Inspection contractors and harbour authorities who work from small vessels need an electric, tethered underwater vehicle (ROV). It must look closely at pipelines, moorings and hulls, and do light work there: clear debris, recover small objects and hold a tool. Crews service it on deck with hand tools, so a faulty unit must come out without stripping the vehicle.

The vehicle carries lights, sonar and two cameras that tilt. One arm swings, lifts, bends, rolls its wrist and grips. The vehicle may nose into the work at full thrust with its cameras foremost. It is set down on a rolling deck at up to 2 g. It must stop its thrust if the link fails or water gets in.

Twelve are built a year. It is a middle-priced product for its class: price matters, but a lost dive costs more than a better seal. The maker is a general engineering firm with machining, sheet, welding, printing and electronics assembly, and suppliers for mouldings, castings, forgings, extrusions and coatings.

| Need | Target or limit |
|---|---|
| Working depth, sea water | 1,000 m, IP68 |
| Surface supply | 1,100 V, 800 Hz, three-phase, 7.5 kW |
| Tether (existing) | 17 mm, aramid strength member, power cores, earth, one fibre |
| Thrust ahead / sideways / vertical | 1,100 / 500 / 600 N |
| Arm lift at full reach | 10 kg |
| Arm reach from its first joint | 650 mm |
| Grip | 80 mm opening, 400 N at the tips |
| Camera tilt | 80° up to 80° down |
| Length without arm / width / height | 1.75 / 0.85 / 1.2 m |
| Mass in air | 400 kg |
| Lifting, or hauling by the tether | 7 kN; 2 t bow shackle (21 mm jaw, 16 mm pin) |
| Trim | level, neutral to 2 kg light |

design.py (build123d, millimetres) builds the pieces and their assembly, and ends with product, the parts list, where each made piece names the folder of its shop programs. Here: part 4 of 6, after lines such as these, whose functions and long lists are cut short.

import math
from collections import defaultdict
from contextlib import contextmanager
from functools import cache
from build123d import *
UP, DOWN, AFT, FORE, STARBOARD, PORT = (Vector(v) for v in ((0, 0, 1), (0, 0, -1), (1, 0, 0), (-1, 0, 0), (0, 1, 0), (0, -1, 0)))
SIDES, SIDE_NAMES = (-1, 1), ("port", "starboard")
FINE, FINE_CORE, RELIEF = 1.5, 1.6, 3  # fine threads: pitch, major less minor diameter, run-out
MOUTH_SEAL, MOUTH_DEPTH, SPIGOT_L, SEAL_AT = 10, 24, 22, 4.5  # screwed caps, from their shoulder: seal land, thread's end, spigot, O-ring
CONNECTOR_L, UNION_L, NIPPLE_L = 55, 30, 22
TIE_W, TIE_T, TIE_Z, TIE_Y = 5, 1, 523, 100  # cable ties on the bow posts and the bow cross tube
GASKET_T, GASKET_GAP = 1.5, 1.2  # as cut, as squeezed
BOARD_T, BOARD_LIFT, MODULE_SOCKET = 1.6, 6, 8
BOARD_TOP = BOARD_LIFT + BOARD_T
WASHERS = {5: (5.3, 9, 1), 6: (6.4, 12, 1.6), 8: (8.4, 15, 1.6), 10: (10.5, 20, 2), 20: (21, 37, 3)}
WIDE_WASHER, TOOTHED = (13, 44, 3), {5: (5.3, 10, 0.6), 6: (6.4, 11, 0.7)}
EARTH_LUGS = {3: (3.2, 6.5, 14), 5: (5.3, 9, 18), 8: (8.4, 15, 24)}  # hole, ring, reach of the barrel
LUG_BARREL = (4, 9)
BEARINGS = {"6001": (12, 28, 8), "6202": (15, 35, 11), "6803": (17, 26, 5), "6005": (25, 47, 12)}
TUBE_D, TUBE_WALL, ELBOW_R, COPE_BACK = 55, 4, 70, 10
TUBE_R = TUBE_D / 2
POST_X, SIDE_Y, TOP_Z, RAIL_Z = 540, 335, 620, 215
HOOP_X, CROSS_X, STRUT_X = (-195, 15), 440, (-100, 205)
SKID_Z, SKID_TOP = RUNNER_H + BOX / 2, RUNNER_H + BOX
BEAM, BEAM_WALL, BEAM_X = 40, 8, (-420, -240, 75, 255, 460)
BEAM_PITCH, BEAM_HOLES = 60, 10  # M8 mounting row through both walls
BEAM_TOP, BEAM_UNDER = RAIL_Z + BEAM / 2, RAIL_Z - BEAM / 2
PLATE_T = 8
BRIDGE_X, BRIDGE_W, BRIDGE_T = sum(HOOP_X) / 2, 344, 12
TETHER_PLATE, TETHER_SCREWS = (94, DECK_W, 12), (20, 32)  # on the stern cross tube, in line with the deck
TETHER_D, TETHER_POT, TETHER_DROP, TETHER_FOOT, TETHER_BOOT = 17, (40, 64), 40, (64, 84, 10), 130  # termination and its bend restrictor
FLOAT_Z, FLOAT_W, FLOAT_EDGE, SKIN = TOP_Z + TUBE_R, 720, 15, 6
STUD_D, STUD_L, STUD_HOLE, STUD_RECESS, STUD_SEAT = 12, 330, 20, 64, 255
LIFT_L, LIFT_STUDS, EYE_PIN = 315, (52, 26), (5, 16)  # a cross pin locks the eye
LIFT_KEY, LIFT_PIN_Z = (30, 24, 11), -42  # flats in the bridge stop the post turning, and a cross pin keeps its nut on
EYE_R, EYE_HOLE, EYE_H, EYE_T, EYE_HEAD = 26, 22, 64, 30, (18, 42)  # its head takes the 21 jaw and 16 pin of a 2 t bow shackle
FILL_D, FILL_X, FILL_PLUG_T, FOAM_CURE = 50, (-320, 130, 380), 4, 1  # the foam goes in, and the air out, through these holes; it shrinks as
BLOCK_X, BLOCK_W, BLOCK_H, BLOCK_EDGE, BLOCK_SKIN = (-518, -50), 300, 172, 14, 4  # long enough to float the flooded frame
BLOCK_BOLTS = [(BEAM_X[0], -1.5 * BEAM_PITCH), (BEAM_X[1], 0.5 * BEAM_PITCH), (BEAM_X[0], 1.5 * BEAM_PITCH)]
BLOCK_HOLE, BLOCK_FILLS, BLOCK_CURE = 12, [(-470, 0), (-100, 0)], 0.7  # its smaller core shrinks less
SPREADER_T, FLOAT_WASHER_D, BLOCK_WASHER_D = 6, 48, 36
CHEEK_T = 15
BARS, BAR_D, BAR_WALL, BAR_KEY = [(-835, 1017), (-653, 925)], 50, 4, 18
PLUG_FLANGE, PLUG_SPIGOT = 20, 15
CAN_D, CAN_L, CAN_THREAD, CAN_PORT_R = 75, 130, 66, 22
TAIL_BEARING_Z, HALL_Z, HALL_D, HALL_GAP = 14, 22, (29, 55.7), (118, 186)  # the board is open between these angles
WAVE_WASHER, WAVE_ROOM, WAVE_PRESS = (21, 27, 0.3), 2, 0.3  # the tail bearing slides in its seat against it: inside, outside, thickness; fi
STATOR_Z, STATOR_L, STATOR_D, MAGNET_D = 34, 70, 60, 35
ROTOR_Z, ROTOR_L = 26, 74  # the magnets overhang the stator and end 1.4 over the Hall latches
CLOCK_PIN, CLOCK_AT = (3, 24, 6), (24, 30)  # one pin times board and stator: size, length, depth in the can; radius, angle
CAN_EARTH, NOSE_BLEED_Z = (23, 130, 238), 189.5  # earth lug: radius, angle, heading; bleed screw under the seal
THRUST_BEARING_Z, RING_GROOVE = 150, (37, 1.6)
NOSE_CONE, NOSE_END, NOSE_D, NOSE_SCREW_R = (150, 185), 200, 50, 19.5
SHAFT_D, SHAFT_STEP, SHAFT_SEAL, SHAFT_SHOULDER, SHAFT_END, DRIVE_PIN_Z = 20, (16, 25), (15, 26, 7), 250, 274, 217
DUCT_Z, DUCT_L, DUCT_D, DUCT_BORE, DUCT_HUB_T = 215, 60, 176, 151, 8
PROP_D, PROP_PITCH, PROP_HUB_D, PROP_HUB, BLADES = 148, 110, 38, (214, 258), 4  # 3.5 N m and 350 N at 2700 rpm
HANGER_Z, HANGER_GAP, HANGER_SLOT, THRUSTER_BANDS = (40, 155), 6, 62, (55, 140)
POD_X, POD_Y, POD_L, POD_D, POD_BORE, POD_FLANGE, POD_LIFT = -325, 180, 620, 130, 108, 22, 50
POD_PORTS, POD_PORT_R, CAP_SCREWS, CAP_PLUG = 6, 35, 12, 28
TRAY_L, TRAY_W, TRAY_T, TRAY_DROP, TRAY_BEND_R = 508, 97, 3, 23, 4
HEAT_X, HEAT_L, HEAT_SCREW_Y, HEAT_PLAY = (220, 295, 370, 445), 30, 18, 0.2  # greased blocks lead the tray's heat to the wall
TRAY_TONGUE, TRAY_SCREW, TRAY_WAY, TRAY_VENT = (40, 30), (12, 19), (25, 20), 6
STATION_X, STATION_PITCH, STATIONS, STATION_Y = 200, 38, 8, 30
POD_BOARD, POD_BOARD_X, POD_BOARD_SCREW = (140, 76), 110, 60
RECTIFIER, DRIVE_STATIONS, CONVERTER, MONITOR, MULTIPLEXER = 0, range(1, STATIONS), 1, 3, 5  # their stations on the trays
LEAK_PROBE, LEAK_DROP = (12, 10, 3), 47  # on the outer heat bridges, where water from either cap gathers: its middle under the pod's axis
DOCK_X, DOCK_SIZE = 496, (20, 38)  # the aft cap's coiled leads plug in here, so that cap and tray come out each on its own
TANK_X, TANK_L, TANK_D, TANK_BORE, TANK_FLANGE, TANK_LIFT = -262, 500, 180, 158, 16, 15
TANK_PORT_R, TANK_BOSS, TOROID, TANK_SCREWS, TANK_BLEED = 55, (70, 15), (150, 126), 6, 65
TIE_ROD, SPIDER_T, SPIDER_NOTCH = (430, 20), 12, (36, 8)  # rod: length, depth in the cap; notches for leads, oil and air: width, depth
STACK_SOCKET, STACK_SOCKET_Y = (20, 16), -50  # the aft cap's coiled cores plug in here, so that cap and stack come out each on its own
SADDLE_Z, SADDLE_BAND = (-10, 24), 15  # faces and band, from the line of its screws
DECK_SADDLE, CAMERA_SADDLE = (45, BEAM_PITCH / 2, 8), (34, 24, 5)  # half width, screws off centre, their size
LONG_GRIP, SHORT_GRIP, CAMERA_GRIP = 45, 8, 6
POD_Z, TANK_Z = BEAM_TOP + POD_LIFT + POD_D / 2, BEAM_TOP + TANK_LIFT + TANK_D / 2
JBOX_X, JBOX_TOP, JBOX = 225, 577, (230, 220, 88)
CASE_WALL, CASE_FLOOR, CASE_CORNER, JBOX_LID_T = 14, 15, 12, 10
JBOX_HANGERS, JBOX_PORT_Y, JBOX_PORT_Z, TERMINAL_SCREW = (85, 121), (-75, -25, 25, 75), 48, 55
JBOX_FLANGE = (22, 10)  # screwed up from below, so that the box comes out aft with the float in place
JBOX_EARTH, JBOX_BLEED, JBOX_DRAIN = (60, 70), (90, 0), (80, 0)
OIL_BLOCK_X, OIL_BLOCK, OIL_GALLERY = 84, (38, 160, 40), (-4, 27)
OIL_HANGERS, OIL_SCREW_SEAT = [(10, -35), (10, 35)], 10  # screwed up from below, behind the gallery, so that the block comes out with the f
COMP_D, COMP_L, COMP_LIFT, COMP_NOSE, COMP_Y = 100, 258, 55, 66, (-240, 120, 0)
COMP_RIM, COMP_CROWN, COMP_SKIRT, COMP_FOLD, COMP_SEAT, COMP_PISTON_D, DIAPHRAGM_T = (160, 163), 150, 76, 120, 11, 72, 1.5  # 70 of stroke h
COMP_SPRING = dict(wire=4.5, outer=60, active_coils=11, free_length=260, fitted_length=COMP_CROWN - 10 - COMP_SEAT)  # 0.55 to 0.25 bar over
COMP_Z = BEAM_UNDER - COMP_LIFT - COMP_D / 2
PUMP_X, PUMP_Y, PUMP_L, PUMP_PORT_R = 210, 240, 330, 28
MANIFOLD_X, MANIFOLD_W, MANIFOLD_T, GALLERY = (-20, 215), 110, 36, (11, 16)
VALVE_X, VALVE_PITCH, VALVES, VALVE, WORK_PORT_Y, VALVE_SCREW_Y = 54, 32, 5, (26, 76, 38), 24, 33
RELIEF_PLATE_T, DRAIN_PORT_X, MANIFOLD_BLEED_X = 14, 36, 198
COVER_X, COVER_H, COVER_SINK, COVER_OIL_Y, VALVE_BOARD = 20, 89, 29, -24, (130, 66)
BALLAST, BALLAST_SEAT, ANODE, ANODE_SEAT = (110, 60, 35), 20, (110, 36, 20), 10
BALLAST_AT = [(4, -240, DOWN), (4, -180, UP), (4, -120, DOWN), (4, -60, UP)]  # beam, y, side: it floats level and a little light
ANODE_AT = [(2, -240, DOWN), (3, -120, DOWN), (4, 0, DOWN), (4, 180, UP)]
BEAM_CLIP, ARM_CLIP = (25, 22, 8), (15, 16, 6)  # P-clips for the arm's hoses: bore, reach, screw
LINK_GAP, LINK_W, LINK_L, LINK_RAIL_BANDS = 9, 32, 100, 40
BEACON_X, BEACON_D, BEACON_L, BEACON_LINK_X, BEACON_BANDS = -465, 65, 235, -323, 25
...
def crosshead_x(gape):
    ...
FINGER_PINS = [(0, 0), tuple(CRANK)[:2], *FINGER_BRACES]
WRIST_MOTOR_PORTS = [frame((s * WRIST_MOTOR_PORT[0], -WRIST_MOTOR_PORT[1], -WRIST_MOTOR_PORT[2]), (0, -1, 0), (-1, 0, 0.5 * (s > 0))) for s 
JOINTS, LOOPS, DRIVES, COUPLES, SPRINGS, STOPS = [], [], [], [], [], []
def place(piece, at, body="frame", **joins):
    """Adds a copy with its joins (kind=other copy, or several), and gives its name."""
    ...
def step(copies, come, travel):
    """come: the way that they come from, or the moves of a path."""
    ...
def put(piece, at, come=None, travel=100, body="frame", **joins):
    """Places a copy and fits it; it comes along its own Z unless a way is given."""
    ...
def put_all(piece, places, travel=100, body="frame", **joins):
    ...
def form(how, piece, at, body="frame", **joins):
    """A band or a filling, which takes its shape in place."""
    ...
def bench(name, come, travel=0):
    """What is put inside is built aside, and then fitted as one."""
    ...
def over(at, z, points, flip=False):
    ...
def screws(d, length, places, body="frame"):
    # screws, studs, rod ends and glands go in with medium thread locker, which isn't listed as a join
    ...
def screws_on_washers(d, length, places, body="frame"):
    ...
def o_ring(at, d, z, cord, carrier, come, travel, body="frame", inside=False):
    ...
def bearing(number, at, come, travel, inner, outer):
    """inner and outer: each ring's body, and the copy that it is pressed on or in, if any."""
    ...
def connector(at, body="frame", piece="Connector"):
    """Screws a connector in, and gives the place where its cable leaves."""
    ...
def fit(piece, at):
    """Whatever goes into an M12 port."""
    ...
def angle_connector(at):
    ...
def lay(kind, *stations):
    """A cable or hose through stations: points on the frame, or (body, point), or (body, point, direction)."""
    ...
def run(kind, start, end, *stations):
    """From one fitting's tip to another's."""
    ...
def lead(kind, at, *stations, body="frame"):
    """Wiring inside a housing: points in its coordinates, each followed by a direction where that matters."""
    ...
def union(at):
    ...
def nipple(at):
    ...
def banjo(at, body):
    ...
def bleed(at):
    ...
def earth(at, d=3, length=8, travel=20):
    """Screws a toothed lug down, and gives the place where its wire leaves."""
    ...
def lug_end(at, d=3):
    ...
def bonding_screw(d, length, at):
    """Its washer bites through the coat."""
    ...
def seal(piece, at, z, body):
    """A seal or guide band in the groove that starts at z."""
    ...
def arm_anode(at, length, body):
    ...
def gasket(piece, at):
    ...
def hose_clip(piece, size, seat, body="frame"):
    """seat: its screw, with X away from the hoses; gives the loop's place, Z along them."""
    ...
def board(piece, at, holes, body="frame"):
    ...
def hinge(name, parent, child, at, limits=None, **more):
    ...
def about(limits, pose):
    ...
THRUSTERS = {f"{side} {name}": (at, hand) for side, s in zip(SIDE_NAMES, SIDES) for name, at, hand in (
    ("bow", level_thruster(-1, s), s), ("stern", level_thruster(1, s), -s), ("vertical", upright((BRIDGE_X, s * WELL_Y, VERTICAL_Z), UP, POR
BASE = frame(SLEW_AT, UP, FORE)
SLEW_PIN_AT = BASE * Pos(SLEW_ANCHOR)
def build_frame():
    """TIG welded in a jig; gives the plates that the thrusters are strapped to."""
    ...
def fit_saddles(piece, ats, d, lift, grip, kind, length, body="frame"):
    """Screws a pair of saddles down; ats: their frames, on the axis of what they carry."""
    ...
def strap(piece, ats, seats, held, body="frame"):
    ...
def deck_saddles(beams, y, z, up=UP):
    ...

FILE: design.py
def close_can(piece, at, d, inner, flange, name, fittings, fill=None, bond=None):
    """Fits one cap out, seals it and screws it on; fill() builds what it carries, and bond names the strap that it takes. Gives its fittings' ends."""
    with bench(name, way(at, z=1), 650 if fill else 60):
        cap = put(piece, at)
        for z in CAP_SEALS:
            o_ring(at, inner + 2, z, 3.5, cap, way(at, z=-1), 60)
        ends = [fit(fitting, p) for fitting, p in zip(fittings, over(at, flange, POD_PORT_AT if d == POD_D else TANK_PORT_AT))]
        if fill:
            fill()
    seats, length = over(at, flange, cap_screws(d)), 5 * round((flange + 8) / 5)
    if bond:
        y, k = BONDS[bond]
        lug = earth(seats.pop(k) * Rot(0, 0, -90), 5, length)
        x, _, z = lug[1].position
        run(BOND_STRAP, lug, lug_end(beam_bond(y), 8), *[(x + 24, y, z - 36), (x + 54, y, BEAM_TOP + 26)] * (bond == "transformer"))
    else:
        bonding_screw(5, length, seats.pop(0))
    screws(5, length, seats)
    return ends


def beam_bond(y):
    return Pos(BEAM_X[3], y, BEAM_TOP)


# Each voltage has its own connector, so that no plug fits a wrong socket
POD_FITTINGS = {"port fore": [*["Connector"] * POD_PORTS, "Vent plug"],
                "port aft": ["Link connector", "Fibre connector", *["Connector"] * 5],
                "starboard fore": ["Motor connector", "Motor connector", "Connector", "Motor connector", "Connector", "Connector", "Vent plug"],
                "starboard aft": ["Motor connector", "Link connector", "Motor connector", "Motor connector", "Power connector", "Motor connector", "Connector"]}


def build_pod(s, ends):
    """Port: control, insulation monitor and fibre; starboard: rectifier, fuses and the seven drives."""
    side = "starboard" if s > 0 else "port"
    fore, aft = upright((POD_X, s * POD_Y, POD_Z), FORE), upright((POD_X + POD_L, s * POD_Y, POD_Z), AFT)
    tray = Pos(POD_X + CAP_PLUG, s * POD_Y, POD_Z - TRAY_DROP)
    top = tray * Pos(0, 0, TRAY_T)

    def fill():
        with bench(f"{side} tray and bridges", AFT, 40):
            plate = put("Tray", tray)
            put("Tray grommet", tray * Pos(TRAY_WAY[0], 0), travel=10, glue=plate)
            bridges = step([place("Heat bridge", upright(point(tray, x, 0, TRAY_DROP), AFT)) for x in HEAT_X], DOWN, 40)
            put_all("Sunk screw M3x10", over(top, 0, HEAT_SCREWS), 25)
            for k, end in zip((0, -1), SIDES):
                put("Leak probe", upright(point(tray, HEAT_X[k] + end * HEAT_L / 2, 0, TRAY_DROP - LEAK_DROP), AFT * end), travel=20, glue=bridges[k])
        screws(5, 12, [tray * frame((TRAY_T, k * TRAY_SCREW[0], TRAY_SCREW[1]), AFT) for k in SIDES])
        board("Fuse board" if s > 0 else "Control board", top * Pos(POD_BOARD_X, 0), POD_BOARD_HOLES)
        for piece, k in [("Rectifier", RECTIFIER), *(("Motor drive", k) for k in DRIVE_STATIONS)] if s > 0 else [("Converter", CONVERTER), ("Insulation monitor", MONITOR), ("Multiplexer", MULTIPLEXER)]:
            put(piece, top * Pos(STATION[k], 0))
            screws(3, 8, over(top, 4, [(STATION[k], j * STATION_Y) for j in SIDES]))
        put("Tray socket", top * Pos(DOCK_X, 0))
        screws(3, 8, over(top, 4, [(DOCK_X, j * STATION_Y) for j in SIDES]))
        earth(top * Pos(*TRAY_EARTH) * Rot(0, 0, 90))

    ats = deck_saddles((1, 2), s * POD_Y, POD_Z)
    seats = fit_saddles("Pod saddle", ats, POD_D, POD_LIFT, LONG_GRIP, DECK_SADDLE, 55)
    with bench(f"{side} pod", AFT, 1050):
        tube = put("Pod tube", upright(fore.position, AFT))
        ends[f"{side} fore"] = close_can("Pod cap", fore, POD_D, POD_BORE, POD_FLANGE, f"{side} tray", POD_FITTINGS[f"{side} fore"], fill)
        ends[f"{side} aft"] = close_can("Pod cap", aft, POD_D, POD_BORE, POD_FLANGE, f"{side} pod cap", POD_FITTINGS[f"{side} aft"], bond=side)
    strap("Pod band", ats, seats, tube)


SPIDER_FACE = 3 * TOROID[1] + SPIDER_T


def build_transformer(ends):
    fore, aft = upright((TANK_X, 0, TANK_Z), FORE), upright((TANK_X + TANK_L, 0, TANK_Z), AFT)
    stack = upright((TANK_X + CAP_PLUG + TANK_BOSS[1], 0, TANK_Z), AFT)
    stud = over(aft, -CAP_PLUG, [TANK_EARTH], flip=True)[0]

    def fill():
        put("Tie rod", stack * Pos(0, 0, TIE_ROD[0] - TIE_ROD[1]), travel=40)
        for k in range(3):
            put("Toroid", stack * Pos(0, 0, k * TOROID[1]), travel=TIE_ROD[0])
        for piece, z in (("Stack spider", 0), ("Wide washer M12", SPIDER_T), ("Lock nut M12", SPIDER_T + 3)):
            put(piece, stack * Pos(0, 0, 3 * TOROID[1] + z))
        put("Stack socket", stack * Pos(0, STACK_SOCKET_Y, SPIDER_FACE) * Rot(0, 0, 90))
        screws(3, 14, over(stack, SPIDER_FACE + 4, STACK_SOCKET_SCREWS))

    ats = deck_saddles((1, 2), 0, TANK_Z)
    seats = fit_saddles("Transformer saddle", ats, TANK_D, TANK_LIFT, SHORT_GRIP, DECK_SADDLE, 20)
    with bench("transformer", AFT, 1000):
        tube = put("Transformer tube", upright(fore.position, AFT))
        bleed(upright(fore.position, AFT) * TANK_BLEED_SEAT)
        ends["transformer oil"] = close_can("Transformer cap", fore, TANK_D, TANK_BORE, TANK_FLANGE, "toroids", ("Hose union", "Screw plug", "Hose union"), fill)
        ends["transformer"] = close_can("Transformer cap", aft, TANK_D, TANK_BORE, TANK_FLANGE, "transformer cap", ("Screw plug", "Supply connector", "Power connector"), lambda: earth(stud), "transformer")
    wire_transformer(stack)
    strap("Transformer band", ats, seats, tube)


JBOX_AT, OIL_BLOCK_AT = (frame((x, 0, JBOX_TOP), DOWN, AFT) for x in (JBOX_X, OIL_BLOCK_X))


def box_spacers(at, places):
    for seat in over(at, 0, places, flip=True):
        put("Box spacer", seat, STARBOARD * math.copysign(1, seat.position.Y), 100)


def build_junction_box(ends):
    height = JBOX[2]
    hangers = four(*JBOX_HANGERS)
    with bench("junction box", AFT, 500):
        put("Junction box", JBOX_AT)
        ends["junction box"] = [fit(piece, JBOX_AT * p) for p, piece in zip(JBOX_PORTS, ("Tether socket", "Supply connector", "Fibre connector", "Hose union"))]
        bleed(over(JBOX_AT, 0, [JBOX_BLEED], flip=True)[0])
        put("Terminal block", JBOX_AT * Pos(0, 0, CASE_FLOOR))
        screws(4, 10, over(JBOX_AT, CASE_FLOOR + 4, [(0, s * TERMINAL_SCREW) for s in SIDES]))
        earth(JBOX_AT * Pos(*JBOX_EARTH, CASE_FLOOR) * Rot(0, 0, 180))
        gasket("Junction gasket", JBOX_AT * Pos(0, 0, height))
        put("Junction lid", JBOX_AT * Pos(0, 0, height + GASKET_GAP))
        screws(5, 20, over(JBOX_AT, height + GASKET_GAP + JBOX_LID_T, case_screws(*JBOX[:2])))
        put("Screw plug", JBOX_AT * Pos(*JBOX_DRAIN, height + GASKET_GAP + JBOX_LID_T), travel=30)
    lead(EARTH_WIRE, JBOX_AT, (20, JBOX_EARTH[1] - 28, CASE_FLOOR + 25, AFT), (32, JBOX_EARTH[1] - 14, CASE_FLOOR + 12),
         (JBOX_EARTH[0] - EARTH_LUGS[3][2], JBOX_EARTH[1], CASE_FLOOR + LUG_BARREL[0] / 2, AFT))
    wall, inside, (tether, supply, fibre, _) = JBOX[0] / 2, JBOX[0] / 2 - 2 * CASE_WALL, JBOX_PORT_Y
    for y in (tether - 1.2, supply):
        lead(MULTICORE, JBOX_AT, (wall, y, JBOX_PORT_Z, FORE), (inside, y, JBOX_PORT_Z, FORE), (20, y / 2, CASE_FLOOR + 25, FORE))
    lead(FIBRE_LEAD, JBOX_AT, (wall, tether + 2.2, JBOX_PORT_Z, FORE), (inside, tether + 2.2, JBOX_PORT_Z, FORE), (35, supply, JBOX_PORT_Z + 18, STARBOARD),
         (inside, fibre, JBOX_PORT_Z, AFT), (wall, fibre, JBOX_PORT_Z, AFT))
    box_spacers(JBOX_AT, hangers)
    first, *others = over(JBOX_AT, JBOX_FLANGE[1], hangers)
    bonding_screw(6, 60, first)
    screws(6, 60, others)


def build_oil_block(ends):
    with bench("oil block", FORE, 200):
        put("Oil block", OIL_BLOCK_AT)
        ends["oil block"] = [union(OIL_BLOCK_AT * p) for p in OIL_BLOCK_ENDS]
        ends["oil outlets"] = [nipple(OIL_BLOCK_AT * p) for p in OIL_BLOCK_PORTS]
    box_spacers(OIL_BLOCK_AT, OIL_HANGERS)
    step([place("Screw M6x60", at) for at in over(OIL_BLOCK_AT, OIL_SCREW_SEAT, OIL_HANGERS)], [DOWN * 100, STARBOARD * 450], 0)  # in between block and transformer


def build_tether_termination(ends):
    at = frame((TETHER_X, 0, TOP_Z - TETHER_PLATE[2] / 2), DOWN, AFT)
    fore, aft = (at * frame((s * TETHER_POT[1] / 2, 0, TETHER_DROP), (s, 0, 0)) for s in SIDES)
    step([place("Tether termination", at), place("Bend restrictor", aft)], DOWN, 100)
    screws(8, 20, over(at, TETHER_FOOT[2], four(*TETHER_SCREWS)))
    ends["tether"] = "frame", fore


def build_compensator(name, beams, y, ends, middle="Oil switch"):
    """beams: over its cup, and over its cap."""
    s = beams[1] - beams[0]
    at = upright((BEAM_X[beams[0]] - s * COMP_NOSE, y, COMP_Z), AFT * s)
    ats = deck_saddles(sorted(beams), y, COMP_Z, DOWN)[::s]
    seats = fit_saddles("Slung saddle", ats, COMP_D, COMP_LIFT, LONG_GRIP, DECK_SADDLE, 55)
    with bench(name, DOWN, 150):
        cup = put("Compensator cup", at)
        spring = put("Compensator spring", at * Pos(0, 0, COMP_SEAT), travel=200)
        put("Compensator piston", at, travel=120)
        put("Diaphragm", at, travel=120)
        cap = put("Compensator cap", at, travel=120)
        hose, filler, relief, centre = over(at, COMP_L, COMP_PORTS)
        put(middle, centre, travel=80)
        put("Fill coupling", filler, travel=30)
        put("Relief valve", relief, travel=30)
        ends[name], ends[f"{name} switch"] = union(hose), ("frame", centre * Pos(0, 0, CONNECTOR_L))
    SPRINGS.append({"copy": spring, "from": ["frame", point(at, z=COMP_SEAT)], "to": ["frame", point(at, z=COMP_SEAT + COMP_SPRING["fitted_length"])]})
    for saddle_at, seat, held in zip(ats, seats, (cup, cap)):
        strap("Slung band", [saddle_at], [seat], held)


VALVE_PACK = frame((BEAM_X[2], PUMP_Y, BEAM_UNDER), DOWN, FORE)
PUMP_PORTS = ring(PUMP_PORT_R, 4, 90)


def build_hydraulic_supply(ends):
    at = upright((PUMP_X, PUMP_Y, COMP_Z), AFT)
    ats = deck_saddles((3, 4), PUMP_Y, COMP_Z, DOWN)
    seats = fit_saddles("Slung saddle", ats, COMP_D, COMP_LIFT, LONG_GRIP, DECK_SADDLE, 55)
    with bench("pump", DOWN, 150):
        pump = put("Pump unit", at)
        power, *oil = over(at, 0, PUMP_PORTS, flip=True)
        ends["pump"] = [connector(power, piece="Motor connector"), *map(union, oil)]
    strap("Slung band", ats, seats, pump)
    cover = VALVE_PACK * Pos(COVER_MID, 0, MANIFOLD_T + GASKET_GAP)
    roof = cover * Pos(0, 0, COVER_H - CASE_FLOOR) * Rot(0, 180, 0)
    with bench("valve pack", DOWN, 250):
        put("Manifold", VALVE_PACK)
        ends["galleries"] = [union(VALVE_PACK * p) for p in GALLERIES[2:]]
        put_all("Screw plug", [VALVE_PACK * p for p in GALLERIES[:2]], 30)
        ends["work ports"] = [nipple(p) for p in over(VALVE_PACK, 0, WORK_PORTS, flip=True)]
        drain, vent = over(VALVE_PACK, 0, [DRAIN_PORT, (MANIFOLD_BLEED_X, 0)], flip=True)
        ends["drain port"] = nipple(drain)
        bleed(vent)
        for piece, z in (("Relief plate", MANIFOLD_T), ("Valve", MANIFOLD_T + RELIEF_PLATE_T)):
            put_all(piece, over(VALVE_PACK, z, [(x, 0) for x in VALVE_AT]))
        screws(4, 60, over(VALVE_PACK, MANIFOLD_T + RELIEF_PLATE_T + VALVE[2], [(x, s * VALVE_SCREW_Y) for x in VALVE_AT for s in SIDES]))
        gasket("Valve gasket", cover * Pos(0, 0, -GASKET_GAP))
        with bench("valve cover", DOWN, 100):
            put("Valve cover", cover)
            ends["valve pack"], ends["valve oil"] = connector(cover * COVER_PORT), nipple(cover * COVER_OIL_PORT)
            board("Valve board", roof, VALVE_BOARD_HOLES)
        screws(5, 70, over(cover, COVER_H - COVER_SINK, case_screws(*COVER)))
    screws(8, 45, over(VALVE_PACK, MANIFOLD_T, [(0, s * BEAM_PITCH / 2) for s in SIDES]))
    (inlet, pitch, row), coil, entry = VALVE_PLUGS, COVER_H - CASE_FLOOR + GASKET_GAP - RELIEF_PLATE_T - VALVE[2], COVER_H - CASE_FLOOR - COVER_PORT.position.Z
    for core, pin in zip([*PAIR, DATA_LEAD], (1, 0, -1)):
        lead(core, roof, (-COVER[0] / 2, 1.8 * pin, entry, AFT), (CASE_WALL + 4 - COVER[0] / 2, 1.8 * pin, entry, AFT), (inlet[0], inlet[1] + 3.8 * pin + 1.9, BOARD_TOP, DOWN))
    radius, bend, out, back = VALVE_LOOP
    for k, x in enumerate(VALVE_AT[::-1]):
        for core, pin in zip(CORES, (-2, 0, 2)):
            plug, side = (k - (VALVES - 1) / 2) * pitch, math.copysign(1, COVER_MID - x + 1)
            start, end = plug + pin, plug + 2 * side * radius - pin
            lead(core, roof, (start, row, BOARD_TOP, UP), (start, row + 10, out, STARBOARD), (start, bend, out, STARBOARD), (plug + side * radius, bend + radius - side * pin, (out + back) / 2, AFT * side),
                 (end, bend, back, PORT), (end, 0, back, PORT), (COVER_MID - x - pin, row + 2, coil, PORT + UP))


def build_bow_block():
    with bench("bow block", DOWN, 250):
        skin = put("Block skin", Pos(0, 0, BEAM_UNDER))
        form("poured", "Block foam", Pos(0, 0, BEAM_UNDER))
        put_all("Fill plug", over(Pos(), BEAM_UNDER - FILL_PLUG_T, BLOCK_FILLS), 20, weld=skin)
    under = over(Pos(), BEAM_UNDER - BLOCK_H, BLOCK_BOLTS, flip=True)
    put_all("Block washer", under)
    screws(8, 190, [at * Pos(0, 0, SPREADER_T) for at in under])


def build_trim():
    for piece, seat, places in (("Ballast", BALLAST_SEAT, BALLAST_AT), ("Anode", ANODE_SEAT, ANODE_AT)):
        for beam, y, up in places:
            at = frame(Vector(BEAM_X[beam], y, RAIL_Z) + up * (BEAM / 2), up, STARBOARD)
            put(piece, at)
            screws(8, seat + 10, over(at, seat, [(s * BEAM_PITCH / 2, 0) for s in SIDES]))

def build_thruster(name, plates, ends):
    at, hand = THRUSTERS[name]
    spin, out, back = f"{name} propeller", way(at, z=1), way(at, z=-1)
    front_w = BEARINGS["6202"][2]
    with bench(f"{name} thruster", [way(at, y=-8), out * 400]):
        can = put("Motor can", at)
        oil, power = over(at, 0, [(0, 0), (0, -CAN_PORT_R)], flip=True)
        ends[f"{name} oil"], ends[name] = nipple(oil), connector(power, piece="Motor connector")
        put("Wave washer", at * Pos(0, 0, TAIL_BEARING_Z - WAVE_ROOM), travel=140)
        put("Timing pin", at * Pos(*CLOCK_HOLE[0], HALL_Z - CLOCK_PIN[2]), travel=140, press=can)
        put("Hall board", at * Pos(0, 0, HALL_Z), travel=140, glue=can)
        _, lug = earth(at * Pos(*CAN_EARTH_HOLE[0], HALL_Z) * Rot(0, 0, CAN_EARTH[2]), travel=140)
        stator = put("Thruster stator", at * Pos(0, 0, STATOR_Z), travel=140, glue=can)
        with bench(f"{name} nose", out, 150):
            nose = put("Motor nose", at)
            o_ring(at, CAN_THREAD + 2, CAN_L - SEAL_AT, 2.5, nose, back, 40)
            bleed(at * NOSE_BLEED)
            with bench(f"{name} shaft", back, 200):
                shaft = put("Thruster shaft", at, body=spin)
                bearing("6202", at * Pos(0, 0, THRUST_BEARING_Z), out, 140, (spin, shaft), ("frame", None))
                put("E-clip 12", at * Pos(0, 0, THRUST_BEARING_Z + front_w), way(at, y=-1), 30, spin, snap=shaft)
            put("Bore circlip 35", at * Pos(0, 0, THRUST_BEARING_Z - 1.5), back, 160, snap=nose)
            rotor = put("Thruster rotor", at * Pos(0, 0, ROTOR_Z), back, 120, spin, glue=shaft)
            bearing("6001", at * Pos(0, 0, TAIL_BEARING_Z), back, 30, (spin, shaft), ("frame", None))
        put("Shaft seal", at * Pos(0, 0, NOSE_END - SHAFT_SEAL[2]), press=nose)
        put("Duct", at)
        screws(4, 16, over(at, NOSE_END + DUCT_HUB_T, ring(NOSE_SCREW_R, 3)))
        put("Drive pin", at * frame((-14, 0, DRIVE_PIN_Z), (1, 0, 0)), [way(at, x=30), out * 100], body=spin, press=shaft)
        put("Right propeller" if hand > 0 else "Left propeller", at, body=spin)
        put("Washer M10", at * Pos(0, 0, PROP_HUB[1]), travel=30, body=spin)
        put("Lock nut M10", at * Pos(0, 0, PROP_HUB[1] + WASHERS[10][2]), travel=30, body=spin)
        cradle = put("Thruster cradle", at, way(at, y=1), 30)
    for z, held in zip(THRUSTER_BANDS, (can, nose)):
        form("threaded", "Thruster band", at * Pos(0, 0, z) * Rot(0, 0, 180), clamp=[held, plates[name]])
    for core, y in zip(CORES, (-2, 0, 2)):
        lead(core, at, (0, y - CAN_PORT_R, 0), (0, y - CAN_PORT_R, STATOR_Z))
    lay(EARTH_CORE, *(("frame", point(at, -2, -CAN_PORT_R, z), out) for z in (0, HALL_Z + BOARD_T)),
        *(("frame", point(at, *ring(CAN_EARTH[0], 1, turn)[0], z)) for turn, z in ((240, 31), (205, 29))), ("frame", lug.position, way(lug, z=-1)))
    for pin in range(-2, 3):
        y = pin * HALL_WIRE[0] - CAN_PORT_R
        lead(HALL_WIRE, at, (2, y, 0, UP), (2, y, HALL_Z + BOARD_T, UP), (6.8, y + 1, HALL_Z + 8), (HALL_PLUG[0] + 0.8 * pin, HALL_PLUG[1] + 0.5 * pin, HALL_Z + BOARD_T, DOWN))
    hinge(spin, "frame", spin, at * Pos(0, 0, THRUST_BEARING_Z + front_w / 2))
    DRIVES.append({"joint": spin, "by": [stator, rotor], "rated": 3.5, "peak": 6, "speed": 16200, "brake": False})


def fit_screwed_cap(name, piece, module, at, thread_d, flange, ports, body="frame"):
    with bench(name, way(at, z=1), 220):
        cap = put(piece, at, body=body)
        o_ring(at, thread_d + 2, -SEAL_AT, 2.5, cap, way(at, z=-1), 40, body)
        ends = [connector(p, body) for p in over(at, flange, ports)]
        seat = at * Pos(0, 0, -SPIGOT_L) * Rot(0, 180, 0)
        put(module, seat, body=body)
        screws(3, 10, over(seat, 4, module_screws(thread_d)), body)
        for x, y in ports:
            lead(MULTICORE, at, (x, y, flange), (x, y, -SPIGOT_L - MODULE_SOCKET), body=body)
    return ends


def fit_window(name, piece, at, d, body="frame"):
    with bench(f"{name} window", way(at, z=1), 50):
        glass = put(piece, at, body=body)
        o_ring(at, d, GLASS_SEAL, 2.5, glass, way(at, z=-1), 30, body)


def strap_to_rail(name, link, at, d, bands, held, rail):
    for s in SIDES:
        form("threaded", "Rail band", at * Pos(0, 0, s * LINK_RAIL_BANDS) * Rot(0, 0, 180), clamp=[rail, link])
        form("threaded", f"{name} band", at * Pos(0, TUBE_R + LINK_GAP + d / 2, s * bands), clamp=[held, link])


def build_rail_instruments(ends):
    rail = "Lower rail-1"
    at = upright((BEACON_LINK_X, -SIDE_Y, RAIL_Z), FORE)
    link = put("Beacon link", at, UP, 40)
    tail = at * Pos(0, TUBE_R + LINK_GAP + BEACON_D / 2, BEACON_LINK_X - BEACON_X - BEACON_L)
    with bench("beacon", UP, 40):
        beacon = put("Beacon", tail)
        ends["beacon"] = connector(tail * Rot(180, 0, 0))
    strap_to_rail("Beacon", link, at, BEACON_D, BEACON_BANDS, beacon, rail)
    at = upright((GYRO_LINK_X, -SIDE_Y, RAIL_Z), AFT, UP.rotate(Axis.X, -GYRO_LEAN))
    link = put("Gyro link", at, way(at, y=1), 40)
    mouth = at * Pos(0, TUBE_R + LINK_GAP + GYRO_D / 2, GYRO_X - GYRO_LINK_X)
    with bench("gyro", UP, 30):
        bottle = put("Gyro bottle", mouth)
        ends["gyro"] = fit_screwed_cap("gyro cap", "Gyro cap", "Gyro", mouth * Rot(0, 180, 0), GYRO_THREAD, GYRO_CAP, GYRO_PORTS)
    strap_to_rail("Gyro", link, at, GYRO_D, GYRO_BANDS, bottle, rail)
    at = upright((CLIP_X, CLIP_REACH - SIDE_Y, SKID_TOP + CLIP_T + GAUGE_D / 2), FORE)
    tail = at * Pos(0, 0, CLIP_X - GAUGE_X - GAUGE_L)
    with bench("depth gauge", PORT, 150):
        gauge = put("Depth gauge", tail)
        put("P-clip", at, AFT, 60, clamp=gauge)
        ends["depth gauge"] = connector(tail * Rot(180, 0, 0))
    screws(5, 8, [Pos(CLIP_X, -SIDE_Y, SKID_TOP + CLIP_T)])


def build_lamp(name, mount, d, swing, turn, tube, ends):
    """mount: on the tube's axis, X along it, Z out to the lamp; turn: the way that its cable leaves."""
    yoke_at = mount * Pos(0, 0, d / 2)
    at = yoke_at * Pos(0, 0, YOKE_T + YOKE_REACH) * Rot(swing, 0, 0)
    with bench(name, way(mount, z=1), 120):
        put("Lamp body", at)
        ends[name] = angle_connector(at * LAMP_PORT * Rot(0, 0, turn))
        with bench(f"{name} neck", way(at, z=1), 40):
            neck = put("Lamp neck", at)
            o_ring(at, LAMP_THREAD + 2, LAMP_BODY[1] - SEAL_AT, 2.5, neck, way(at, z=-1), 40)
        put("Thermal pad", at * Pos(0, 0, LED_Z))
        put("LED board", at * Pos(0, 0, LED_Z + THERMAL_PAD_T))
        screws(3, 8, over(at, LED_Z + THERMAL_PAD_T + BOARD_T, LED_SCREWS))
        put("Lamp reflector", at * Pos(0, 0, REFLECTOR_Z))
        fit_window(name, "Lamp window", at * Pos(0, 0, LAMP_FACE - LAMP_GLASS[1]), LAMP_GLASS[0])
        put("Lamp bezel", at)
        face = LED_Z + THERMAL_PAD_T + BOARD_T
        for core, x in zip(PAIR, (0.8, -0.8)):
            lead(core, at, (x, 0, LAMP_BODY[0], UP), (x, 1, LED_Z - 1, UP), (x, -5, face + 3, PORT), (x, LED_PLUG[1], face + 1, PORT))
        yoke = put("Lamp yoke", yoke_at, way(mount, z=-1))
        for s in SIDES:
            screws(8, 16, [at * frame((s * (LAMP_FLATS / 2 + YOKE_T), 0, 0), (s, 0, 0))])
    for s in SIDES:
        form("threaded", "Post band" if d == TUBE_D else "Bar band", mount * frame((s * YOKE_BANDS, 0, 0), (1, 0, 0), (0, 1, 0)) * Rot(0, 0, 180), clamp=[tube, yoke])


TILT_UNIT = frame(TILT_AT, PORT, AFT)
HEAD = TILT_UNIT * Rot(0, 0, TILT)


def build_tilt_unit(ends):
    at, head, rotor_body = TILT_UNIT, "camera head", "tilt rotor"
    width = BEARINGS["6803"][2]
    with bench("tilt unit", FORE, 200):
        lid = put("Tilt lid", at)
        put("Encoder head", at * Pos(0, 0, -TILT_IN), glue=lid)
        board("Tilt board", at * Pos(*TILT_BOARD_AT, -TILT_IN), TILT_BOARD_HOLES)
        carrier = put("Motor carrier", at)
        put("Grommet", at * CARRIER_WAY * Pos(0, 0, -GROMMET[2] - 0.5), travel=12, glue=carrier)
        stator = put("Tilt stator", at * Pos(0, 0, TILT_STATOR_Z), glue=carrier)
        put("Circular spline", at)
        screws(3, 45, over(at, GEAR_Z + GEAR_T, GEAR_SCREWS))
        with bench("tilt shaft", PORT, 120):
            shaft = put("Tilt shaft", HEAD, body=head)
            cup = put("Flexspline", HEAD, STARBOARD, body=head)
            screws(4, 10, over(HEAD, TILT_FLANGE[1] - 3, CUP_SCREWS, flip=True), head)
            with bench("tilt rotor", STARBOARD, 100):
                hollow = put("Rotor sleeve", at, body=rotor_body)
                generator = put("Wave generator", at * Pos(0, 0, GEAR_Z + 1), body=rotor_body, glue=hollow)
                rotor = put("Tilt rotor", at * Pos(0, 0, TILT_STATOR_Z + 2), STARBOARD, body=rotor_body, glue=hollow)
                for z, come in ((SLEEVE_Z[0], STARBOARD), (SLEEVE_Z[1] - width, PORT)):
                    bearing("6803", at * Pos(0, 0, z), come, 30, (head, shaft), (rotor_body, hollow))
            put("Encoder disc", at * Pos(0, 0, -TILT_IN), STARBOARD, 50, head, glue=shaft)
            for z, come in ((-TILT_IN - width, STARBOARD), (TILT_IN, PORT)):
                bearing("6803", at * Pos(0, 0, z), come, 50, (head, shaft), ("frame", None))
        gasket("Tilt gasket", at * Pos(0, 0, -TILT_IN))
        with bench("tilt housing", PORT, 100):
            housing = put("Tilt housing", at)
            ends["tilt"], ends["tilt oil"] = connector(at * TILT_PORTS[0]), union(at * TILT_PORTS[1])
            bleed(at * TILT_BLEED)
        step([place("Dowel 4x20", p, press=housing) for p in over(at, TILT_RIM - 11, TILT_DOWELS)], STARBOARD, 40)
        screws(4, 20, over(at, TILT_SINK - TILT_W / 2, TILT_LID_SCREWS, flip=True))
        for s, seat in zip(SIDES, (lid, housing)):
            put("Tilt seal", over(at, s * (TILT_W / 2 - TILT_SEAL[2]), [(0, 0)], flip=s < 0)[0], press=seat)
        put("Tilt shelf", Pos(SHELF_MID, 0, TONGUE_Z - SHELF_T))
        screws(6, 25, [at * frame((x, TILT_H + SHELF_T, z), (0, 1, 0)) for x, z in TILT_FIX])
    screws(8, 20, over(Pos(), TONGUE_Z + TONGUE_T, SHELF_SCREWS))
    inlet, encoder, motor = ((x + TILT_BOARD_AT[0], y + TILT_BOARD_AT[1], BOARD_TOP - TILT_IN) for x, y in TILT_PLUGS)
    _, mouth, level = CARRIER_WAY.position
    lead(MULTICORE, at, (TILT_R, TILT_PORT_Y[0], 0, FORE), (TILT_R - 2 * TILT_WALL, TILT_PORT_Y[0], 0, FORE), (*inlet, DOWN))
    for core, x in zip(CORES, (-1.8, 0, 1.8)):
        lead(core, at, (motor[0] + x, *motor[1:], UP), (4 + x, mouth + 18, level + 10), (x, mouth + 4, level + 0.5, PORT), (x, mouth - 10, level + 0.5, PORT), (x, mouth - 16, TILT_STATOR_Z, UP))
    lead(DATA_LEAD, at, (*encoder, UP), (22, 110, 0), (12, mouth + 22, level + 14), (0, mouth + 4, level - 1.5, PORT), (0, mouth - 12, level - 1.5, PORT), (0, mouth - 20, 2 - TILT_IN, DOWN + PORT))
    for name, camera, s in (("Main", MAIN_CAMERA, 1), ("Pilot", PILOT_CAMERA, -1)):
        d, out = camera[0], PORT * s
        put(f"{name} plate", HEAD * Pos(0, 0, s * (TILT_END - CAMERA_PLATE_T / 2)), out, 30, head)
        washer = over(HEAD, s * TILT_END, [(0, 0)], flip=s < 0)[0]
        put("End washer", washer, travel=20, body=head)
        put("Sunk screw M6x16", washer * Pos(0, 0, END_WASHER[1] - 0.18), travel=30, body=head)
        axis = upright(point(HEAD, 0, camera[6], s * (TILT_END + CAMERA_LIFT + d / 2)), way(HEAD, x=-1), out)
        ats = [axis * Rot(0, turn, 0) * Pos(0, 0, CAMERA_BANDS - SADDLE_BAND) for turn in (0, 180)]
        seats = fit_saddles(f"{name} saddle", ats, d, CAMERA_LIFT, CAMERA_GRIP, CAMERA_SADDLE, 16, head)
        back, _ = camera_ends(camera)
        with bench(f"{name.lower()} camera", out, 60):
            tube = put(f"{name} tube", axis, body=head)
            ends[f"{name.lower()} camera"], = fit_screwed_cap(f"{name.lower()} cap", f"{name} cap", f"{name} camera", axis * Pos(0, 0, back) * Rot(0, 180, 0), camera[3], CAMERA_CAP, [(0, 0)], head)
            fit_window(name.lower(), f"{name} window", axis * Pos(0, 0, window_seat(camera)), GLASS[camera][0], head)
            put(f"{name} bezel", axis, body=head)
        for saddle_at, seat in zip(ats, seats):  # both locks on top
            band_at = upright(point(saddle_at, z=SADDLE_BAND), way(HEAD, x=-s), out)
            form("threaded", f"{name} band", band_at, head, clamp=[tube, seat])
    hinge("tilt", "frame", head, at, about((-TILT_RANGE, TILT_RANGE), TILT))
    hinge("tilt rotor", head, rotor_body, at)
    COUPLES.append({"follows": "tilt rotor", "drive": "tilt", "ratio": -GEAR_RATIO - 1, "between": [generator, cup], "unit": True})
    DRIVES.append({"joint": "tilt", "by": [stator, rotor], "rated": 15, "peak": 35, "speed": 24, "brake": False})


TURRET = BASE * Rot(0, 0, SLEW) * Rot(90, 0, 0)
UPPER_ARM = TURRET * Pos(TURRET_L, 0) * Rot(0, 0, SHOULDER)
FOREARM = UPPER_ARM * Pos(UPPER_L, 0) * Rot(0, 0, ELBOW)
WRIST = FOREARM * Pos(WRIST_X, 0) * Rot(0, 90, 0)
SPINDLE = WRIST * Rot(0, 0, ROLL)
PALM = SPINDLE * Pos(0, 0, SPINDLE_FLANGE[1]) * Rot(0, -90, 0)


def fit_lug_pin(at, body):
    pin = put("Lug pin", at * Pos(0, 0, FORK_W / 2), travel=50, body=body)
    put("E-clip 12", at * Pos(0, 0, FORK_W / 2 + LUG_CLIP_Z - 1.35), way(at, y=-1), 25, body, snap=pin)


def fit_pivot(piece, at, grip, body, seat, washer=0):
    put(piece, at * Pos(0, 0, -grip / 2) * Rot(180, 0, 0), travel=grip + 30, body=body, press=seat)
    if washer:
        put("Wide washer M12", at * Pos(0, 0, grip / 2), travel=25, body=body)
    put("Lock nut M12", at * Pos(0, 0, grip / 2 + washer), travel=20, body=body)


def fit_bushes(at, body, seat, piece="Bush", hub=HUB_W):
    for flip in (False, True):
        put(piece, at * Rot(180 * flip, 0, 0) * Pos(0, 0, hub / 2), travel=30, body=body, press=seat)


def fit_piston(name, piece, at, travel, body):
    with bench(f"{name} piston", way(at, z=1), travel):
        rod = put(piece, at, body=body)
        ring_seal = put("Piston seal", at * Pos(0, 0, PISTON_SEAL[1] + 0.1), way(at, z=-1), 30, body, snap=rod)  # stretched into its groove
        seal("Piston band", at, PISTON_BAND[1], body)
    return rod, ring_seal


def build_cylinder(name, anchor, lug, parent, child, ports, tails, come, ends):
    """Between two pins, whose axes are the Z of anchor and lug; its ports look the way given, and their hoses leave at the angles tails."""
    along = lug.position - anchor.position
    at = upright(anchor.position, along, way(anchor, z=1).cross(along) * math.copysign(1, way(anchor, z=1).cross(along).dot(ports)))
    barrel_body, rod_body, out, back = f"{name} barrel", f"{name} rod", along.normalized(), -along.normalized()
    rod_at = at * Pos(0, 0, along.length - EYE_SHANK - ROD_L)
    with bench(f"{name} cylinder", come, 120):
        barrel = put("Barrel", at, body=barrel_body)
        rod, piston_seal = fit_piston(name, "Piston rod", rod_at, 140, rod_body)
        with bench(f"{name} gland", out, 140):
            gland = put("Gland", at, body=barrel_body)
            o_ring(at, GLAND_MOUTH, CYL_END - RELIEF / 2, 2, gland, back, 35, barrel_body)
            o_ring(at, CYL_MOUTH[0], GLAND_SEALS[0], 2, gland, back, 20, barrel_body)
            seal("Rod band", at, GLAND_SEALS[1], barrel_body)
            seal("Rod seal", at, GLAND_SEALS[2], barrel_body)
            put("Wiper", at * Pos(0, 0, GLAND_Z[1] - WIPER[2]), travel=10, body=barrel_body, press=gland)
        put("Rod eye", frame(lug.position, way(lug, z=1), out), out, 30, rod_body)
        ends[name] = [banjo(at * p * Rot(0, 0, turn), barrel_body) for p, turn in zip(CYL_PORT_AT, tails)]
    hinge(barrel_body, parent, barrel_body, anchor)  # it swings only as far as the loop takes it
    JOINTS.append({"name": rod_body, "type": "slide", "on": barrel_body, "moves": rod_body, "at": point(at, z=CYL_END), "axis": out,
                   "range": about((CYL_CLOSED, CYL_CLOSED + STROKE), along.length)})
    LOOPS.append({"between": [rod_body, child], "at": lug.position, "axis": way(lug, z=1)})
    DRIVES.append({"joint": rod_body, "by": [barrel, rod], "rated": CYL_PULL, "peak": CYL_PULL, "speed": 17, "brake": True})  # its brake: pilot check valves hold the oil
    return [barrel, piston_seal]  # they shut in the oil that holds the joint


def fit_dowels(places, seat):
    """Pressed in from both sides; each stands out by a plate's thickness."""
    for s in SIDES:
        put_all("Dowel 8x16", over(FOREARM, s * (FOREARM_GAP / 2 + PLATE_T - ARM_DOWEL[1]), places, flip=s < 0), 30, "forearm", press=seat)


def build_hand(ends):
    """Wrist motor, spindle and claw."""
    out, back = way(WRIST, z=1), way(WRIST, z=-1)
    rod_at = SPINDLE * Pos(0, 0, JAW_PISTON[0] + crosshead_x(GAPE) - crosshead_x(0))
    housing = put("Wrist housing", WRIST, body="forearm")
    fit_dowels(WRIST_PINS, housing)
    for z in SPINDLE_SEALS:
        seal("Swivel seal", WRIST, z - SWIVEL_SEAL[1] / 2, "forearm")
    seal("Guide ring", WRIST, GUIDE_Z - 0.1, "forearm")
    with bench("wrist spindle", out, 120):
        spindle = put("Wrist spindle", SPINDLE, body="hand")
        rod, _ = fit_piston("jaw", "Jaw rod", rod_at, 80, "jaw rod")
        with bench("jaw gland", out, 80):
            gland = put("Jaw gland", SPINDLE, body="hand")
            o_ring(SPINDLE, CYL_MOUTH[0], JAW_GLAND_SEALS[0], 2, gland, back, 20, "hand")
            seal("Rod seal", SPINDLE, JAW_GLAND_SEALS[1], "hand")
            put("Wiper", SPINDLE * Pos(0, 0, SPINDLE_FLANGE[1] + JAW_PILOT[1] - WIPER[2]), travel=10, body="hand", press=gland)
    bearing("6005", WRIST * Pos(0, 0, WRIST_BEARING_Z), back, 40, ("hand", spindle), ("forearm", None))
    put("Shaft circlip 25", SPINDLE * Pos(0, 0, WRIST_BEARING_Z - 1.2), back, 30, "hand", snap=spindle)
    o_ring(WRIST, BEARINGS["6005"][1], SEAL_AT, 2, housing, back, 15, "forearm", inside=True)
    motor = step([place("Wrist motor", WRIST, "forearm"), place("Wrist motor shaft", SPINDLE, "hand")], back, 40)
    put_all("Screw M5x16", over(WRIST, -WRIST_MOTOR_FLANGE, WRIST_MOTOR_SCREWS, flip=True), WRIST_MOTOR[1] + 20, "forearm")
    ends["wrist"], ends["jaw"], ends["drain"] = ([banjo(WRIST * p, "forearm") for p in ports] for ports in (WRIST_MOTOR_PORTS, WRIST_PORTS[:2], WRIST_PORTS[2:]))
    put("Palm", PALM, out, 60, "hand")
    screws(5, 20, over(SPINDLE, SPINDLE_FLANGE[1] + PALM_T, four(*PALM_SCREWS)), "hand")
    head = put("Crosshead", PALM * Pos(crosshead_x(GAPE), 0), out, 60, "jaw rod")
    for name, turn in (("upper", 0), ("lower", 180)):
        half, finger_body, link_body = PALM * Rot(turn, 0, 0), f"{name} finger", f"{name} link"
        pin_at, crank = half * Pos(crosshead_x(GAPE), CROSS_PIN[1]), crank_pin(GAPE)
        put("Jaw link", pin_at * Rot(0, 0, math.degrees(math.asin((crank.Y - CROSS_PIN[1]) / LINK))), out, 60, link_body)
        put("Dowel 6x20", pin_at * Pos(0, 0, -CROSSHEAD[3] / 2), travel=60, body="jaw rod", press=head)
        hinge(link_body, "jaw rod", link_body, pin_at)
        LOOPS.append({"between": [link_body, finger_body], "at": point(half, crank.X, crank.Y), "axis": way(half, z=1)})
    for name, turn in (("upper", 0), ("lower", 180)):
        finger_body = f"{name} finger"
        at = PALM * Rot(turn, 0, 0) * Pos(FINGER_PIVOT) * Rot(0, 0, GAPE) * Pos(0, 0, FINGER_SHIFT)
        pivot, crank, *braces = over(at, 0, FINGER_PINS)
        put("Finger pin", pivot, travel=90, body=finger_body)
        put("Crank pin", crank, travel=90, body=finger_body)
        put("Finger", at * Pos(0, 0, -FINGER_GAP / 2 - FINGER_T), way(at, z=-1), 30, finger_body)
        put_all("Finger pin", braces, 30, finger_body)
        put("Finger", at * Pos(0, 0, FINGER_GAP / 2), travel=30, body=finger_body)
        for s in SIDES:
            screws_on_washers(5, 16, over(at, s * (FINGER_GAP / 2 + FINGER_T), FINGER_PINS, flip=s < 0), finger_body)
        hinge(finger_body, "hand", finger_body, at)
    hinge("wrist", "forearm", "hand", WRIST * Pos(0, 0, WRIST_L / 2))
    JOINTS.append({"name": "jaw", "type": "slide", "on": "hand", "moves": "jaw rod", "at": point(SPINDLE, z=JAW_GLAND_Z), "axis": out,
                   "range": about((0, JAW_STROKE), crosshead_x(GAPE) - crosshead_x(0))})
    DRIVES.append({"joint": "wrist", "by": motor, "rated": 15, "peak": 20, "speed": 120, "brake": False})
    DRIVES.append({"joint": "jaw", "by": [spindle, rod], "rated": CYL_PULL, "peak": CYL_PULL, "speed": 6, "brake": True})  # pilot check valves too

def build_arm(ends):
    slew_lug, shoulder_lug, elbow_lug = TURRET * Pos(0, 0, -LEVER) * Rot(-90, 0, 0), TURRET * Pos(TURRET_L, -LEVER), FOREARM * Pos(ELBOW_LUG)
    shoulder_anchor, elbow_anchor, elbow = UPPER_ARM * Pos(*SHOULDER_ANCHOR), UPPER_ARM * Pos(*ELBOW_ANCHOR), UPPER_ARM * Pos(UPPER_L, 0)
    base = put("Arm base", BASE, FORE)
    screws(10, 35, [BASE * frame((BASE_T - BASE_BACK, y, z), (1, 0, 0)) for y, z in four(BASE_BOLTS / 2, BASE_BOLTS / 2)])
    with bench("turret", PORT, 150):
        turret = put("Turret", TURRET, body="turret")
        fit_bushes(BASE, "turret", turret, "Slew bush", SLEW_HUB)
        arm_anode(TURRET * Pos(*TURRET_ANODE, FORK_W / 2), 16, "turret")
        fit_bushes(UPPER_ARM, "turret", turret)
        build_cylinder("slew", SLEW_PIN_AT, slew_lug, "frame", "turret", PORT, (35, 35), AFT, ends)
        fit_lug_pin(slew_lug, "turret")
    fit_pivot("Slew pin", BASE * Rot(180, 0, 0), SLEW_GRIP, "frame", base, WIDE_WASHER[2])
    fit_lug_pin(SLEW_PIN_AT, "frame")
    shoulder = build_cylinder("shoulder", shoulder_anchor, shoulder_lug, "upper arm", "turret", DOWN, (150, 150), DOWN, ends)
    fit_lug_pin(shoulder_lug, "turret")
    with bench("upper arm", way(UPPER_ARM, y=1), 150):
        put("Upper plate", UPPER_ARM * Pos(0, 0, ARM_GAP / 2), body="upper arm")
        spacers = step([place("Upper spacer", p, "upper arm") for p in over(UPPER_ARM, 0, UPPER_SPACERS)], way(UPPER_ARM, z=-1), 30)
        step([place("Clevis", UPPER_ARM * p, "upper arm") for p in CLEVISES], way(UPPER_ARM, z=-1), 30)
        near = put("Upper plate", UPPER_ARM * Pos(0, 0, -PIVOT_GRIP / 2), way(UPPER_ARM, z=-1), body="upper arm")
        screws(6, 20, over(UPPER_ARM, -PIVOT_GRIP / 2, UPPER_SCREWS, flip=True), "upper arm")
        seats = over(UPPER_ARM, PIVOT_GRIP / 2, UPPER_SCREWS)
        clip = seats.pop(1)
        arm_anode(UPPER_ARM * Pos(*UPPER_ANODE, PIVOT_GRIP / 2), 12, "upper arm")
        ends["arm clip"] = hose_clip("Arm clip", ARM_CLIP, clip * Rot(0, 0, -90), "upper arm")
        screws(6, 20, [clip * Pos(0, 0, CLIP_T), *seats], "upper arm")
    for at in (UPPER_ARM, shoulder_anchor):
        fit_pivot("Pivot pin", at, PIVOT_GRIP, "upper arm", near)
    with bench("forearm", way(FOREARM, x=1), 150):
        build_hand(ends)
        put("Forearm plate", FOREARM * Pos(0, 0, FOREARM_GAP / 2), body="forearm")
        step([place("Forearm rib", p, "forearm") for p in over(FOREARM, 0, RIBS)], way(FOREARM, y=1), 30)
        with bench("knuckle", way(FOREARM, z=-1), 100):
            knuckle = put("Knuckle", FOREARM, body="forearm")
            fit_dowels(KNUCKLE_DOWELS, knuckle)
            fit_bushes(FOREARM, "forearm", knuckle)
        put("Forearm plate", FOREARM * Pos(0, 0, -FOREARM_GAP / 2 - PLATE_T), way(FOREARM, z=-1), body="forearm")
        for s in SIDES:
            z = s * (FOREARM_GAP / 2 + PLATE_T)
            screws(8, 20, over(FOREARM, z, KNUCKLE_SCREWS, flip=s < 0), "forearm")
            screws(6, 16, over(FOREARM, z, RIBS + WRIST_FIX, flip=s < 0), "forearm")
        arm_anode(FOREARM * Pos(*FOREARM_ANODE, FOREARM_GAP / 2 + PLATE_T), 12, "forearm")
    fit_pivot("Pivot pin", elbow, PIVOT_GRIP, "upper arm", near)
    bend = build_cylinder("elbow", elbow_anchor, elbow_lug, "upper arm", "forearm", UP, (0, -30), way(UPPER_ARM, y=1), ends)
    fit_lug_pin(elbow_lug, "forearm")
    fit_pivot("Pivot pin", elbow_anchor, PIVOT_GRIP, "upper arm", near)
    seats = [frame((x, (BEAM_HOLES - 1) / 2 * BEAM_PITCH, BEAM_TOP), UP, STARBOARD) for x in BEAM_X[1::-1]]
    ends["beam clips"] = [hose_clip("Beam clip", BEAM_CLIP, seat) for seat in seats]
    screws(8, 12, [seat * Pos(0, 0, CLIP_T) for seat in seats])
    hinge("slew", "frame", "turret", BASE, about(SLEW_RANGE, SLEW))
    # the arm is worked by sight and has no sensors: raised while slewed inboard it can reach the camera head, so the pilot swings it clear first
    hinge("shoulder", "turret", "upper arm", UPPER_ARM, about(SHOULDER_RANGE, SHOULDER), after={"slew": -SLEW}, holds_by=shoulder)
    hinge("elbow", "upper arm", "forearm", elbow, about(ELBOW_RANGE, ELBOW), after={"slew": -SLEW}, holds_by=bend)
    STOPS.append({"joint": "elbow", "at": ELBOW_RANGE[1] - ELBOW, "between": [knuckle, spacers[-1]]})


def build_float():
    at, bridge_top = Pos(0, 0, FLOAT_Z), TOP_Z + BRIDGE_T / 2
    post, under = put("Lifting post", Pos(BRIDGE_X, 0, bridge_top)), Pos(BRIDGE_X, 0, bridge_top - BRIDGE_T) * Rot(180, 0, 0)
    put("Washer M20", under, travel=50)
    put("Lock nut M20", under * Pos(0, 0, WASHERS[20][2]), travel=50)
    put("Eye pin", frame((BRIDGE_X, -EYE_T / 2, bridge_top + LIFT_PIN_Z), STARBOARD), travel=75, press=post)
    with bench("float", UP, 400):
        skin = put("Float skin", at)
        inserts = [put("Float insert", at * p, travel=50) for p in INSERTS]
        form("poured", "Float foam", at, glue=inserts)  # its epoxy bonds them
        put_all("Fill plug", over(at, FILL_PLUG_T, [(x, 0) for x in FILL_X], flip=True), 20, weld=skin)
    put_all("Float washer", over(at, STUD_SEAT, STUDS))
    put_all("Lock nut M12", over(at, STUD_SEAT + SPREADER_T, STUDS))
    eye_at = span((BRIDGE_X, 0, bridge_top + LIFT_L), AFT, UP)
    eye = put("Lifting eye", eye_at, UP)
    put("Eye pin", eye_at * Pos(0, EYE_PIN[1], -EYE_T / 2), travel=35, press=eye)


def build_crossbar(x, z):
    bar = put("Crossbar", span((x, PLUG_FLANGE - FLOAT_W / 2, z), STARBOARD, UP))
    for s in SIDES:
        put("Bar plug", upright((x, s * FLOAT_W / 2, z), STARBOARD * s), weld=bar)
    return bar


def build_brow(ends):
    """Cheeks and crossbars, with the sonar and two lamps."""
    x, z = BARS[1]
    with bench("light bar", UP, 400):
        bar = build_crossbar(x, z)
        at = upright((x, 0, z), PORT, FORE.rotate(Axis.Y, -SONAR_LEAN))
        block = put("Sonar block", at, way(at, y=1), 40)
        for s in SIDES:
            form("threaded", "Block band", at * Pos(0, 0, s * SONAR_BAR_BANDS) * Rot(0, 0, 180), clamp=[bar, block])
        top = upright(point(at, y=SONAR_OFF), DOWN.rotate(Axis.Y, -SONAR_LEAN), way(at, y=1)) * Pos(0, 0, -SONAR_CLAMP)
        with bench("sonar", way(at, y=1), 100):
            sonar, _ = step([place("Sonar", top), place("Sonar boot", top * Pos(0, 0, SONAR_L - SONAR_BOOT[1]))], UP, 0)
            ends["sonar"] = connector(over(top, 0, [(0, SONAR_PORT)], flip=True)[0])
        form("threaded", "Sonar band", top * Pos(0, 0, SONAR_CLAMP), clamp=[sonar, block])
        for side, s in zip(SIDE_NAMES, SIDES):
            build_lamp(f"{side} bar lamp", frame((x, s * BAR_LAMP_Y, z), FORE.rotate(Axis.Y, BAR_LAMP_RISE), PORT), BAR_D, BAR_LAMP_RISE + BAR_LAMP_DIP, 90 - 90 * s, bar, ends)
    with bench("guard bar", UP, 150):
        build_crossbar(*BARS[0])
    for side, s in zip(SIDE_NAMES, SIDES):
        put(f"{side.title()} cheek", upright((0, s * FLOAT_W / 2, 0), STARBOARD * s))
        for (places, d), length in zip(CHEEK_HOLES, (35, 35, 25)):
            put_all(f"Sunk screw M{d}x{length}", [frame((x, s * (FLOAT_W / 2 + CHEEK_T), z), STARBOARD * s) for x, z in places], 50)


def build():
    ends = {}
    plates = build_frame()
    for y, _ in BONDS.values():
        earth(beam_bond(y), 8, 12)
    build_transformer(ends)
    build_oil_block(ends)
    build_junction_box(ends)
    build_tether_termination(ends)
    build_trim()
    for side, s in zip(SIDE_NAMES, SIDES):
        for name in ("bow", "vertical"):
            build_thruster(f"{side} {name}", plates, ends)
        build_pod(s, ends)
        build_thruster(f"{side} stern", plates, ends)
    build_compensator("bow compensator", (0, 1), COMP_Y[0], ends)
    build_compensator("oil reservoir", (2, 3), COMP_Y[1], ends, "Screw plug")
    build_compensator("thruster compensator", (3, 2), COMP_Y[2], ends)
    build_hydraulic_supply(ends)
    build_arm(ends)
    build_bow_block()
    build_rail_instruments(ends)
    build_tilt_unit(ends)
    for k, (side, s) in enumerate(zip(SIDE_NAMES, SIDES)):
        build_lamp(f"{side} post lamp", frame((-POST_X, s * SIDE_Y, POST_LAMP_Z), FORE, DOWN * s), TUBE_D, 0, -90, f"Bow post-{k + 1}", ends)
        # the other runs are tied every 150 or so too; those ties aren't drawn
        form("tied", "Cable tie", frame((-POST_X, s * SIDE_Y, TIE_Z), UP, PORT * s), tie=f"Bow post-{k + 1}")
        form("tied", "Cable tie", frame((-CROSS_X, s * TIE_Y, TOP_Z), STARBOARD, DOWN), tie="Cross tube-1")
    build_float()
    build_brow(ends)
    lay_harness(ends)


# ======================================================================== Harness
def wire_transformer(stack):
    """The primaries are in delta, the secondaries in star. The toroids' leads lie between stack and tube, and pass the spider's lowest notch to its socket block; the aft cap's cores go three quarters round to it."""
    cap, skin, gap = TANK_L - 2 * CAP_PLUG - TANK_BOSS[1], TOROID[0] / 2, (TOROID[0] + TANK_BORE) / 4
    face, level, (length, _) = cap + CAP_PLUG + TANK_FLANGE, SPIDER_FACE + STACK_SOCKET[1] - 5, STACK_SOCKET

    def polar(radius, angle, z):
        return (*ring(radius, 1, angle)[0], z)

    for s, (x, y), loop in zip(SIDES, TANK_PORT_AT[1:], TANK_LOOPS):
        port_angle = math.degrees(math.atan2(y, x))
        for k, core in enumerate(POWER_CORES):
            angle, z = 270 - s * CORE_TURN * (2.5 - k), (k + 0.5) * TOROID[1]
            across = polar(gap, angle, 0)[0]
            lead(core, stack, polar(skin, angle, z), (*polar(gap, angle, z + 12), UP), (*polar(gap, angle, SPIDER_FACE), UP), (across, STACK_SOCKET_Y - length / 2, level, STARBOARD))
            radial = CORE_R * (k - 1)
            start = port_angle + s * math.degrees(CORE_R / TANK_PORT_R) * (k == 1)
            lead(core, stack, *((*polar(TANK_PORT_R + radial, start, z), DOWN) for z in (face, cap)),
                 *(polar(loop + 1.4 * radial, port_angle + s * turn, cap - depth) for turn, depth in TANK_LOOP), (-s * (STATION_Y - 5), STACK_SOCKET_Y - 1.4 * radial, level, AFT * s))
        links = [(5, k * TOROID[1] - 30, k * TOROID[1] + 30) for k in (1, 2)]  # the secondaries' star point; each primary's end to the next one's start
        for turns, low, high in links + [(7, 30, 3 * TOROID[1] - 30)] * (s < 0):  # a third link closes the delta
            angle = 270 - s * turns * CORE_TURN
            lead(POWER_CORES[0], stack, polar(skin, angle, low), (*polar(gap, angle, low + 12), UP), (*polar(gap, angle, high - 12), UP), polar(skin, angle, high))
        start, lug = port_angle - s * math.degrees(CORE_R / TANK_PORT_R), TANK_EARTH[0] + EARTH_LUGS[3][2]
        lead(EARTH_WIRE, stack, *((*polar(TANK_PORT_R, start, z), DOWN) for z in (face, cap)), polar(TANK_PORT_R + 2, start - 14 * s, cap - 9), *[(0, -52, cap - 9), (28, -56, cap - 6)] * (s < 0),
             (lug, TANK_EARTH[1], cap - LUG_BARREL[0] / 2, FORE))
